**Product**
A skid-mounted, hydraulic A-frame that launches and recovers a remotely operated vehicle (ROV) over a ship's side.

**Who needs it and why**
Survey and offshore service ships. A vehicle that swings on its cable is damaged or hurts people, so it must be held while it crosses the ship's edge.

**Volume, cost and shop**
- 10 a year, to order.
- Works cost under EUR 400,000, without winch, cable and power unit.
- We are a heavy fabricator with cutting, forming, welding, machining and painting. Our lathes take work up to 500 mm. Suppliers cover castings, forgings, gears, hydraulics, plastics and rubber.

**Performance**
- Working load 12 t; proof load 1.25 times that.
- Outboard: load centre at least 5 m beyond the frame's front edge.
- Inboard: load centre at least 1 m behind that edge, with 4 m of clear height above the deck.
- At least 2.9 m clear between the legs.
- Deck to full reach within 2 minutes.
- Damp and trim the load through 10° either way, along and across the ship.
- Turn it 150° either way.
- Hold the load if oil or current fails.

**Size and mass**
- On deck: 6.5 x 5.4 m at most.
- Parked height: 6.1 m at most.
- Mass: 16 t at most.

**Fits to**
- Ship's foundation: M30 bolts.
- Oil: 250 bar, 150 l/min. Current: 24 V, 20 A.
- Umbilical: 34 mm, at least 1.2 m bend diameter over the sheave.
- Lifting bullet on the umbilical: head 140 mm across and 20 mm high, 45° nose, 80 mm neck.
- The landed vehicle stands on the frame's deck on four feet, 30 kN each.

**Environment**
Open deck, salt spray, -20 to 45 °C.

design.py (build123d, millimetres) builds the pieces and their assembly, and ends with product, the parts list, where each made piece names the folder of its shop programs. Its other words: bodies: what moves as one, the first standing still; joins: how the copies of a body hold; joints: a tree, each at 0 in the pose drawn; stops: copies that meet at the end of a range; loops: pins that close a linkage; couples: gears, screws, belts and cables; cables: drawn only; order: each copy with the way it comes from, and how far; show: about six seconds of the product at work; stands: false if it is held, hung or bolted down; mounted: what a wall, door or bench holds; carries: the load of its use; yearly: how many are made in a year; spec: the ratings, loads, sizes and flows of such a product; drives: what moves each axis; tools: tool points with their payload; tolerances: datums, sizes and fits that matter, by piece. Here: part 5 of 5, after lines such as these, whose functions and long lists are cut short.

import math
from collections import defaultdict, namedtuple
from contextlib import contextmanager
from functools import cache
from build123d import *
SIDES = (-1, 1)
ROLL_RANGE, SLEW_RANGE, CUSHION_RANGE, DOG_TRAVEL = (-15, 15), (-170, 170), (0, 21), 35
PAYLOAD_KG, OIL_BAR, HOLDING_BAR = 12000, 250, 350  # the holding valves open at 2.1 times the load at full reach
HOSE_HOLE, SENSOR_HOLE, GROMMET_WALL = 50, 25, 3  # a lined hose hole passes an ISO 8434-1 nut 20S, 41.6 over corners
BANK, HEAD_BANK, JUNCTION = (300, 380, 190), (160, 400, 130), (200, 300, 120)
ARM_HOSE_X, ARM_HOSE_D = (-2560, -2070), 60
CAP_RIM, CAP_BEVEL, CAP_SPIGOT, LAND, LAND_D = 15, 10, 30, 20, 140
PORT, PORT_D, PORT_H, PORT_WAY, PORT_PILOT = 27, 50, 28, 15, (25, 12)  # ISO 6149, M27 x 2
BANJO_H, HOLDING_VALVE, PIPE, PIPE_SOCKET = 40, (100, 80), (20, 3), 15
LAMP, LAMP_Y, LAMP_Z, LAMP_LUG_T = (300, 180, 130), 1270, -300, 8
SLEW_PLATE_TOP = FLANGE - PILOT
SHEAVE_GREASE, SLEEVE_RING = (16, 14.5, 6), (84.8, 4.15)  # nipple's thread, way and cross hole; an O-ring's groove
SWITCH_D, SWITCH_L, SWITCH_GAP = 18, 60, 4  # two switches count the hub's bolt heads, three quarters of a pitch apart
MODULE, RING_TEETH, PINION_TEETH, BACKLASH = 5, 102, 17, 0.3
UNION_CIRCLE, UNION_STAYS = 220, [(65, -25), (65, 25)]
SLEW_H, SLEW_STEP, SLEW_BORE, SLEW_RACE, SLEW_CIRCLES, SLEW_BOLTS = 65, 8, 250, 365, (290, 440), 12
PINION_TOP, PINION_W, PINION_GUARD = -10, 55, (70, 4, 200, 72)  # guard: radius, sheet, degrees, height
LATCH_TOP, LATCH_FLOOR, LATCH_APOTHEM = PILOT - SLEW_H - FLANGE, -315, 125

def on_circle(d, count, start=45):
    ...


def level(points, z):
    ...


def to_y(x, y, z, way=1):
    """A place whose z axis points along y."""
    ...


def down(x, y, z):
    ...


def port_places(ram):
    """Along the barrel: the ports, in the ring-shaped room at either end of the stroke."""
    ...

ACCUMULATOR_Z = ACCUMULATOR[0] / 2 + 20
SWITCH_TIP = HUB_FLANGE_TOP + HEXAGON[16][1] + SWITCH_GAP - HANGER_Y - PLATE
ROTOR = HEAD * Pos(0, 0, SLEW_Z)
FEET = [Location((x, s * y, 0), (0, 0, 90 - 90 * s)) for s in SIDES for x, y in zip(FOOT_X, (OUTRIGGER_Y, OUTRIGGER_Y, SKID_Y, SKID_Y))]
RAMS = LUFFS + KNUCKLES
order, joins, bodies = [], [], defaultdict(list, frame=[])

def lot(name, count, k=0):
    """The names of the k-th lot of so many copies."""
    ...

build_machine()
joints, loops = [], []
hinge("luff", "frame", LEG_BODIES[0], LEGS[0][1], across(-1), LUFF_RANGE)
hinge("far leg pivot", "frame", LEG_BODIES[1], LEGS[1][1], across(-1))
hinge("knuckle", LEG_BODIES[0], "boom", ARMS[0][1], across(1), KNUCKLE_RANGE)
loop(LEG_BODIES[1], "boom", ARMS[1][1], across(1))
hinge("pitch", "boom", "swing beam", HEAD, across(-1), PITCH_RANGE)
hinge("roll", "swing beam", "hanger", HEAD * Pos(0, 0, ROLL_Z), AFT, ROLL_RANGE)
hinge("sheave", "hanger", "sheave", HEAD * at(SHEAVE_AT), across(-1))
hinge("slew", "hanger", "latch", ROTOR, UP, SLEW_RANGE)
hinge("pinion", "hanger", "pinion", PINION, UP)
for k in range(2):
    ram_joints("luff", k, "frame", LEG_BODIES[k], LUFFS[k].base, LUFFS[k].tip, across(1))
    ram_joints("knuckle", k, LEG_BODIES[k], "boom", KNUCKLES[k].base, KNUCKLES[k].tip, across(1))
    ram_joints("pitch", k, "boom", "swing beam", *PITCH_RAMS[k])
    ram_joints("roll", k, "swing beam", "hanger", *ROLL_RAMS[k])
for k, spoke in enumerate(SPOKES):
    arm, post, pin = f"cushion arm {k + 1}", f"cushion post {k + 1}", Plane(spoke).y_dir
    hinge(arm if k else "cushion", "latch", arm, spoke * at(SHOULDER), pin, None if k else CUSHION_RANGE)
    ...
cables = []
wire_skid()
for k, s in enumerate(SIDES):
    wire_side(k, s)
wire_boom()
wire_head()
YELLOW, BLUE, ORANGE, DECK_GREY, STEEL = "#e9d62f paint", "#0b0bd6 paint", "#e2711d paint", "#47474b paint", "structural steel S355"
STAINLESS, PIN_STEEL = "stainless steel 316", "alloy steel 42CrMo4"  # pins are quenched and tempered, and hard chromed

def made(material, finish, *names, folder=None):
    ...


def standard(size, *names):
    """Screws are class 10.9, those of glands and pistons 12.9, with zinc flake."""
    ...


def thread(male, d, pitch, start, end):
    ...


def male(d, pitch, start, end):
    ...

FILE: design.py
def tapped(d, pitch, depth, *mouths):
    return [thread(False, d, pitch, mouth.position, (mouth * Pos(0, 0, -depth)).position) for mouth in mouths]


def bought(name, what, material, finish, grams, *threads, **more):
    return {name: {"bought": what, "material": material, "finish": finish, "grams": grams, **({"threads": list(threads)} if threads else {}), **more}}


def small_ram(kind, what, barrel_grams, rod_grams):
    what += ", bushed eyes"
    return {**bought(f"{kind} cylinder barrel", what, "steel", BLUE, barrel_grams), **bought(f"{kind} cylinder rod", what, "steel", "chrome", rod_grams)}


def circlip(name, what, grams):
    return bought(name, what, "stainless spring steel 301", "stainless steel", grams, flexible=True)


def grommet(name, hole, grams):
    return bought(name, f"rubber sleeve grommet for a hole of {hole}, cut to length", "rubber NBR", "black rubber", grams, flexible=True)


ROTARY_UNION = "rotary union with slip ring, bore 90, three passages 280 bar, G 1/4, six ways 24 V, IP67"
EYE_BEARING = "spherical plain bearing GE 100 LO, stainless, PTFE lined, 100 x 150 x 100"
RING_BEARING = "spherical plain bearing GE 40 LO, stainless, PTFE lined, 40 x 62 x 40"
SHEAVE_ROLLERS = "spherical roller bearing 22216, 80 x 140 x 33"
SLEWING_RING = "four-point slewing ring bearing, sealed, 250 x 520 x 65, module 5, 102 hardened teeth"
SLEW_MOTOR = "hydraulic orbital motor 400 cc, 865 N m, with spring brake 1000 N m, relief valves and encoder"
LATCH_CYLINDER = "hydraulic cylinder, bore 32, stroke 35, 160 bar, spring return, with slotted rod end, tell-tale and position sensor"
ENCODER = "contactless absolute magnetic encoder, gap 1 to 7 mm, CANopen, 24 V, IP67"
pieces = {
    **made(STEEL, YELLOW, "Main beam", "Front beam", "Rear beam", "Bay member", "Cross member", "Bay stringer", "Deck stringer", "Valve tray", "Stub web", "Front side web", "Rear side web",
           "Patch plate", "Bulkhead plate", "Sole pad", "Roll pin plate", "Inner cheek", "Middle cheek", "Outer cheek", "Inner web", "Outer web", "Nose plate", "Outrigger top", "Anchor plate", "Inner pivot boss",
           "Outer pivot boss", "Pivot cover", "Blind pivot cover", "Foot back", "Foot sole", "Foot rib", "Foot hub", "Foot cheek", "Foot flange", "Leg flange", "Leg tube", "Leg diaphragm",
           "Leg cap", "Lug cheek", "Lug closer", "Top cheek", "Knuckle boss", "Lug boss", "Short lug boss", "Outer arm channel", "Inner arm channel", "Arm diaphragm",
           "Arm sleeve", "Arm root plate", "Arm tip plate", "Tail plate", "Tail lid", "Knuckle hub", "Boom bracket", "Pitch hub", "Pitch sleeve", "Cross beam",
           "Corner gusset", "Strap standoff", "Swing beam", "Swing boss", "Swing diaphragm", "Crank block", "Crank plate", "Saddle plate", "Roll hub", "Roll ear", "Top roll web", "Foot roll web",
           "Lamp lug", "Slew plate", "Pinion guard", "Hanger post", "Hanger cheek", "Hanger yoke", "Hanger tie", "Roll bar", "Sheave boss", "Shoulder lug",
           "Cushion arm", "Post plate", "Post spacer", "Trunnion block", "Trunnion cheek", "Bracket tie", "Post cap", "Long strut rib", "Short strut rib"),
    **made(STEEL, DECK_GREY, "Front deck panel", "Rear deck panel", "Edge deck panel", "Deck hatch", "Hatch doubler", "Pitch cover", "Blind pitch cover"),
    **made(STEEL, "#8d9096 paint", "Latch flange", "Latch floor", "Arm wall", "Dog wall", "Dog guide", "Dog roof", "Stop plate"),
    **made(STEEL, ORANGE, "Ring arc", "Ring lug"),
    **made(STEEL, BLUE, "Luff barrel", "Luff barrel head", "Luff cap", "Luff gland", "Knuckle barrel", "Knuckle barrel head", "Knuckle cap", "Knuckle gland", "Port boss"),
    **made(STEEL, BLUE, "Base eye", "Rod eye", folder="cylinder_eye"),
    **made("steel C45", "steel", "Luff piston", "Knuckle piston"),
    **made(STAINLESS, "chrome", "Luff rod", "Knuckle rod"),
    **made(PIN_STEEL, "chrome", "Pivot pin", "Knuckle pin", "Lug pin", "Short lug pin", "Pitch axle", "Roll pin", "Sheave shaft", "Crank pin", "Fork pin", "Cushion pin"),
    **made(STAINLESS, "stainless steel", "Luff pipe", "Knuckle pipe", "Guard pin", "Encoder strap", "Pitch shim", "Bearing spacer", "Seal sleeve", "Pinion washer"),
    **made(STEEL, "#5c9a3a paint", "Luff keeper", folder="lug_keeper"), **made(STEEL, "#a6a6a0 paint", "Lug keeper", "Knuckle keeper", "Head keeper", "Roll keeper"),
    **made("phosphor bronze", "bronze", "Pivot bush", "Knuckle bush", folder="frame_bush"),
    **made("phosphor bronze", "bronze", "Pitch bush", "Roll bush", folder="head_bush"),
    **made("phosphor bronze", "bronze", "Cushion bush", "Fairlead"),
    **made("aluminium 5052-H32", "white paint", "Sign plate"),
    **made("cast steel", "#a9b8c2 paint", "Sheave"),
    **made(STEEL, "#a9b8c2 paint", "Sheave hub"),
    **made("alloy steel 42CrMo4", "blackened steel", "Pinion"),
    **made("stainless steel 420", "stainless steel", "Latch dog"),
    **made("acetal (POM)", "dark grey plastic", "Bell mouth", "Guard roller"),
    **made("rubber EPDM", "black rubber", "Ring pad"),
    **made("rubber NBR", "black rubber", "Bullet buffer"),
    **standard("ISO4017 M20x45", "Foot bolt, thread lock"), **standard("ISO4017 M20x80", "Pivot cross bolt, thread lock"),
    **standard("ISO4017 M20x60", "Splice bolt"), **standard("ISO4017 M16x70", "Axle cross bolt, thread lock"), **standard("ISO4017 M12x40", "Roll pin bolt, thread lock"),
    **standard("ISO4017 M12x30", "Pivot cover bolt", "Knuckle keeper bolt", "Lug keeper bolt"), **standard("ISO4017 M12x25", "Lamp bolt"),
    **standard("ISO10642 M10x20", "Hatch screw"), **standard("ISO7089 M10", "Washer"),
    **standard("ISO4762 M20x70", "Piston screw, thread lock"), **standard("ISO4762 M16x60", "Inner ring screw"), **standard("ISO4762 M16x55", "Gear ring screw", "Luff gland screw"),
    **standard("ISO4762 M12x50", "Knuckle gland screw"), **standard("ISO4762 M12x40", "Motor screw"), **standard("ISO4762 M12x35", "Latch screw"),
    **standard("ISO4762 M10x65", "Bell mouth screw, thread lock"), **standard("ISO4762 M10x40", "Pad screw"), **standard("ISO4762 M10x25", "Box screw", "Strap screw", "Head keeper screw"),
    **standard("ISO4762 M8x20", "Pitch cover screw", "Pinion screw, thread lock"), **standard("ISO4762 M6x16", "Encoder screw"),
    **standard("ISO4762 M10x35", "Bulkhead screw"), **standard("ISO4762 M8x45", "Union stay screw, thread lock"), **standard("ISO4762 M8x25", "Union screw, thread lock"),
    **standard("ISO4762 M20x80", "Cheek screw, thread lock"),
    **bought("Cheek shear pin", "slotted spring pin ISO 8752 50 x 90", "spring steel", "zinc steel", 820),
    **bought("Trunnion bush", "self-lubricating bush, high-strength bronze with graphite plugs, 90 x 100 x 50", "bronze", "bronze", 600),
    **bought("Sleeve plug", "rubber blanking plug for a hole of 80", "rubber EPDM", "light grey rubber", 45, flexible=True),
    **bought("Dog pin", "slotted spring pin ISO 8752 8 x 60", "stainless spring steel 301", "stainless steel", 14),
    **bought("Foot shear pin", "slotted spring pin ISO 8752 50 x 40", "spring steel", "zinc steel", 365),
    **standard("ISO4017 M16x45", "Hub bolt, thread lock"), **standard("ISO2338 20x50", "Hub dowel"), **standard("ISO4762 M6x40", "Fairlead screw, thread lock"),
    **standard("ORING 196x5", "Luff gland O-ring"), **standard("ORING 176x5", "Knuckle gland O-ring"), **standard("ORING 98.6x3", "Rod O-ring"), **standard("ORING 79x3", "Sleeve O-ring"),
    **bought("Luff back-up ring", "split back-up ring, PTFE, 196 x 204 x 1.7", "PTFE", "white plastic", 9, flexible=True),
    **bought("Knuckle back-up ring", "split back-up ring, PTFE, 176 x 184 x 1.7", "PTFE", "white plastic", 8, flexible=True),
    **bought("Groove liner", "sheave groove liner strip, polyurethane 95 Shore A, 8 thick, for a 34 cable", "TPU", "#a9b8c2 plastic", 4000),
    **bought("Luff piston seal", "piston seal, polyurethane, 200 x 185 x 12", "TPU", "orange rubber", 70),
    **bought("Knuckle piston seal", "piston seal, polyurethane, 180 x 165 x 12", "TPU", "orange rubber", 60),
    **bought("Luff wear band", "split wear band, filled PTFE, 200 x 15 x 1.5", "PTFE", "brown plastic", 40, flexible=True),
    **bought("Knuckle wear band", "split wear band, filled PTFE, 180 x 15 x 1.5", "PTFE", "brown plastic", 35, flexible=True),
    **bought("Guide ring", "split guide ring, filled PTFE, 100 x 30 x 1.5", "PTFE", "brown plastic", 40, flexible=True),
    **bought("Buffer seal", "buffer seal, polyurethane, 100 x 112 x 7", "TPU", "orange rubber", 18),
    **bought("Rod seal", "rod seal, polyurethane, 100 x 114 x 12", "TPU", "orange rubber", 35),
    **bought("Wiper", "wiper seal, polyurethane, 100 x 110 x 8", "TPU", "black rubber", 20),
    **bought("Lip seal", "shaft seal, NBR, 100 x 140 x 12", "rubber NBR", "black rubber", 150),
    **circlip("Eye circlip", "snap ring SB 150 x 2.5", 43), **circlip("Pitch circlip", "circlip DIN 471 80 x 2.5", 27),
    **circlip("Fork circlip", "circlip DIN 471 40 x 1.75", 6), **circlip("Cushion circlip", "circlip DIN 471 30 x 1.5", 3.3), **circlip("Small circlip", "circlip DIN 471 20 x 1.2", 1.3),
    **bought("Eye bearing race", EYE_BEARING, "stainless steel", "stainless steel", 2300), **bought("Eye bearing ball", EYE_BEARING, "stainless steel", "stainless steel", 2600),
    **bought("Sheave bearing outer ring", SHEAVE_ROLLERS, "steel", "steel", 1200), **bought("Sheave bearing inner ring", SHEAVE_ROLLERS, "steel", "steel", 900),
    **bought("Slewing ring inner", SLEWING_RING, "steel", "blackened steel", 23000),
    **bought("Slewing ring gear", SLEWING_RING, "steel", "blackened steel", 41000, *tapped(16, 2, 32, *(down(x, y, -SLEW_H) for x, y in on_circle(SLEW_CIRCLES[1], SLEW_BOLTS, 15)))),
    **bought("Slew motor", SLEW_MOTOR, "cast iron", "#5a565e paint", 15000),
    **bought("Slew motor shaft", SLEW_MOTOR, "steel", "steel", 1500, *tapped(8, 1.25, 18, down(0, 0, PINION_TOP - SLEW_PLATE_TOP - PINION_W + 1))),
    **small_ram("Pitch", "hydraulic cylinder, bore 200, rod 80, stroke 530, 280 bar, with trunnions of 90", 120000, 72000),
    **small_ram("Roll", "hydraulic cylinder, bore 63, rod 36, stroke 370, 250 bar, with position transducer", 18000, 8500),
    **small_ram("Cushion", "hydraulic cylinder, bore 50, rod 25, stroke 60, 250 bar", 3300, 1700),
    **bought("Latch cylinder barrel", LATCH_CYLINDER, "stainless steel", "#55508a paint", 1600),
    **bought("Latch cylinder rod", LATCH_CYLINDER, "stainless steel", "chrome", 400),
    **bought("Rotary union stator", ROTARY_UNION, STAINLESS, "stainless steel", 6500, *tapped(8, 1.25, 18, *level(UNION_STAYS, 0))),
    **bought("Rotary union rotor", ROTARY_UNION, STAINLESS, "stainless steel", 13000),
    **bought("Ring bearing race", RING_BEARING, "stainless steel", "stainless steel", 170), **bought("Ring bearing ball", RING_BEARING, "stainless steel", "stainless steel", 200),
    **bought("Pad spacer", "spacer sleeve 10.5 x 15 x 22", STAINLESS, "stainless steel", 16),
    **bought("Hose clamp", "multiple hose clamp on a weld plate, DIN 3015, polypropylene jaws", "steel", "zinc steel", 350),
    **grommet("Supply grommet", HOSE_HOLE, 85), **grommet("Beam grommet", HOSE_HOLE, 150), **grommet("Sensor grommet", SENSOR_HOLE, 8),
    **grommet("Leg grommet", HOSE_HOLE, 14), **grommet("Arm grommet", ARM_HOSE_D, 11),
    **bought("Holding valve", "double counterbalance valve, banjo mounted, 350 bar, 90 l/min", "steel", BLUE, 2400),
    **bought("Banjo elbow", "banjo elbow for 20 mm pipe, 400 bar", "steel", BLUE, 800),
    **bought("Banjo bolt", "banjo bolt M27 x 2 with bonded seals", "steel", "zinc steel", 280, male(PORT, 2, -BANJO_H + 5, -BANJO_H - 15)),
    **bought("Main valve bank", "proportional valve bank, 3 sections, 150 l/min, 280 bar, 24 V, with damping throttles, relief valves (the pitch section's proportional, 110 to 280 bar), pressure sensor and filter", "cast iron", "dark grey paint", 42000),

    **bought("Head valve bank", "proportional valve bank, 4 sections, 60 l/min, 280 bar, 24 V, with damping throttles, relief and reducing valves", "cast iron", "dark grey paint", 26000,
             *tapped(PORT, 2, 20, *(to_y(0, s * HEAD_BANK[1] / 2, ACCUMULATOR_Z, s) for s in SIDES))),
    **bought("Accumulator", "diaphragm accumulator 2 l, 330 bar", "steel", "black paint", 9000, male(PORT, 2, 0, -16)),
    **bought("Junction box", "junction box IP66 with CANopen remote inputs and outputs, 24 V", STAINLESS, "stainless steel", 5500),
    **bought("Oil coupling", "bulkhead quick coupling 3/4 inch, M36 x 2, hose end 20S, 280 bar", STAINLESS, "stainless steel", 900, male(36, 2, 0, -25)),
    **bought("Control socket", "bulkhead socket connector, 12 poles, 24 V 20 A, IP67", STAINLESS, "stainless steel", 500, male(36, 2, 0, -25)),
    **bought("Luff encoder", ENCODER, STAINLESS, "#3c3f4a paint", 1600),
    **bought("Luff magnet, thread lock", "encoder magnet on a hexagon stud M12, 52 long", STAINLESS, "stainless steel", 115, male(12, 1.75, 0, -16)),
    **bought("Boom encoder", ENCODER, STAINLESS, "#3c3f4a paint", 1600),
    **bought("Boom magnet, thread lock", "encoder magnet on a hexagon stud M12, 15 long", STAINLESS, "stainless steel", 45, male(12, 1.75, 0, -16)),
    **bought("Length counter", "cable length counter for two switches in quadrature, 24 V, IP67", STAINLESS, "#56565e paint", 4500),
    **bought("Counting switch", "inductive proximity switch M18 x 1 with lock nut, range 8 mm, 24 V, IP68", STAINLESS, "stainless steel", 90, male(SWITCH_D, 1, 0, SWITCH_TIP)),
    **bought("Floodlight", "LED floodlight 24 V 100 W, IP67", "aluminium", "#e6e6e6 paint", 6500, *tapped(12, 1.75, 20, *(to_y(0, s * LAMP[1] / 2, 25, s) for s in SIDES))),
    **bought("Grease nipple", "grease nipple DIN 71412 M10 x 1", STAINLESS, "stainless steel", 8, male(10, 1, 0, -6)),
    **bought("Sheave nipple", "button-head grease nipple DIN 3404 M16 x 1.5", STAINLESS, "stainless steel", 30, male(SHEAVE_GREASE[0], 1.5, 0, -8)),
}


def drive(joint, fixed, moving, rated, peak, speed):
    return {"joint": joint, "by": [fixed, moving], "rated": rated, "peak": peak, "speed": speed, "brake": joint in ("luff", "knuckle", "slew")}


def move(luff, knuckle, seconds, **more):
    """The pitch keeps the head plumb."""
    return {"move": {"luff": luff, "knuckle": knuckle, "pitch": knuckle - luff, **more}, "seconds": seconds}


OPEN, SHUT = ({f"dog {k + 1}": travel for k in range(3)} for travel in (DOG_TRAVEL, 0))
product = {
    "name": "Knuckle A-frame launch and recovery system for ROVs",
    "yearly": 10,
    "pieces": pieces,
    "bodies": dict(bodies),
    "joins": joins,
    "joints": joints,
    "loops": loops,
    "stops": [{"joint": "cushion", "at": 0, "between": ["Cushion arm-1", "Latch floor-1"]}],
    "couples": [{"follows": "pinion", "drive": "slew", "ratio": -RING_TEETH / PINION_TEETH, "between": ["Pinion-1", "Slewing ring gear-1"]}],
    # Rated against the load at 250 bar (160 for slew and latch) on the shortest lever of the range, peak at the relief valves; counterbalance valves are the brakes.
    # Each frame and head axis has two cylinders and the cushion three; one is named for all
    "drives": [
        drive("luff", "Luff barrel-1", "Luff piston-1", 1250000, 1400000, 1.5),
        drive("knuckle", "Knuckle barrel-1", "Knuckle piston-1", 820000, 920000, 2),
        # Pitch: each cylinder pushes 880 kN on a lever of 120 at -53 degrees, and pulls 739 kN on 138 at 75, at the relief valve's 280 bar; between them the lever is up to 290.
        # The controller turns the relief down as the lever grows, by the pitch encoder, to 110 bar at the least: the hanger meets the same peak in every pose.
        # That holds the head level with its load, 200 kN m. At work the load hangs within 15 degrees of plumb, 52 kN m, and the throttles damp its swing.
        drive("pitch", "Pitch cylinder barrel-1", "Pitch cylinder rod-1", 182000, 203000, 5),
        drive("roll", "Roll cylinder barrel-1", "Roll cylinder rod-1", 82000, 92000, 5),
        drive("slew", "Slew motor-1", "Slew motor shaft-1", 5000, 5700, 9),
        drive("cushion", "Cushion cylinder barrel-1", "Cushion cylinder rod-1", 13400, 15000, 10),
        *(drive(f"dog {k + 1}", f"Latch cylinder barrel-{k + 1}", f"Latch cylinder rod-{k + 1}", 7000, 7800, 35) for k in range(3)),
    ],
    "tools": [{"on": "Latch floor-1", "at": (ROTOR * Pos(0, 0, LATCH_FLOOR)).position, "payload_kg": PAYLOAD_KG}],
    "tolerances": {"together": [["Sheave", "Sheave hub"]]},  # the dowel holes are reamed through both, once the hub is clocked true and bolted
    "cables": cables,
    "order": order,
    "stands": False,
    "mounted": lot("Foot sole", len(FEET)),
    "show": [
        move(-30, 30, 2, **OPEN),
        {"move": {"cushion": CUSHION_RANGE[1], **SHUT}, "seconds": 0.6},
        move(-10, 45, 1.2, slew=90, sheave=120),
        move(36, 20, 1.8, slew=0, sheave=240),
        {"move": {"roll": 10}, "seconds": 0.5},
        {"move": {"roll": 0, "cushion": 0, "sheave": 600, **OPEN}, "seconds": 0.9},
    ],
    "carries": [
        {"on": lot("Latch dog", 3), "newtons": 10 * PAYLOAD_KG},  # unlatched, the same load runs over the sheave to the winch
        {"on": lot("Front deck panel", 4), "newtons": 10 * PAYLOAD_KG},  # the vehicle, landed
    ],
    "spec": {
        "grams": 14000000,
        "volts": 24,
        "watts": 480,  # electric, for valve coils, sensors and lamps; the drives run on oil from the power unit, 250 bar and 150 l/min (63 kW)
        "use": "outdoor",
        "celsius": (-20, 45),
        "loads": [{"in": f"{kind} barrel-1", "bar": HOLDING_BAR} for kind in ("Luff", "Knuckle")],
        "flows": [{"of": "oil", "bar": OIL_BAR, "in": (c.ports[0] * Pos(0, 0, PORT_H + BANJO_H / 2)).position, "out": (c.barrel * Pos(LAND_D / 2 + 10, 0, port_places(c.ram)[0])).position, "bore": 12}
                  for c in RAMS],
    },
}
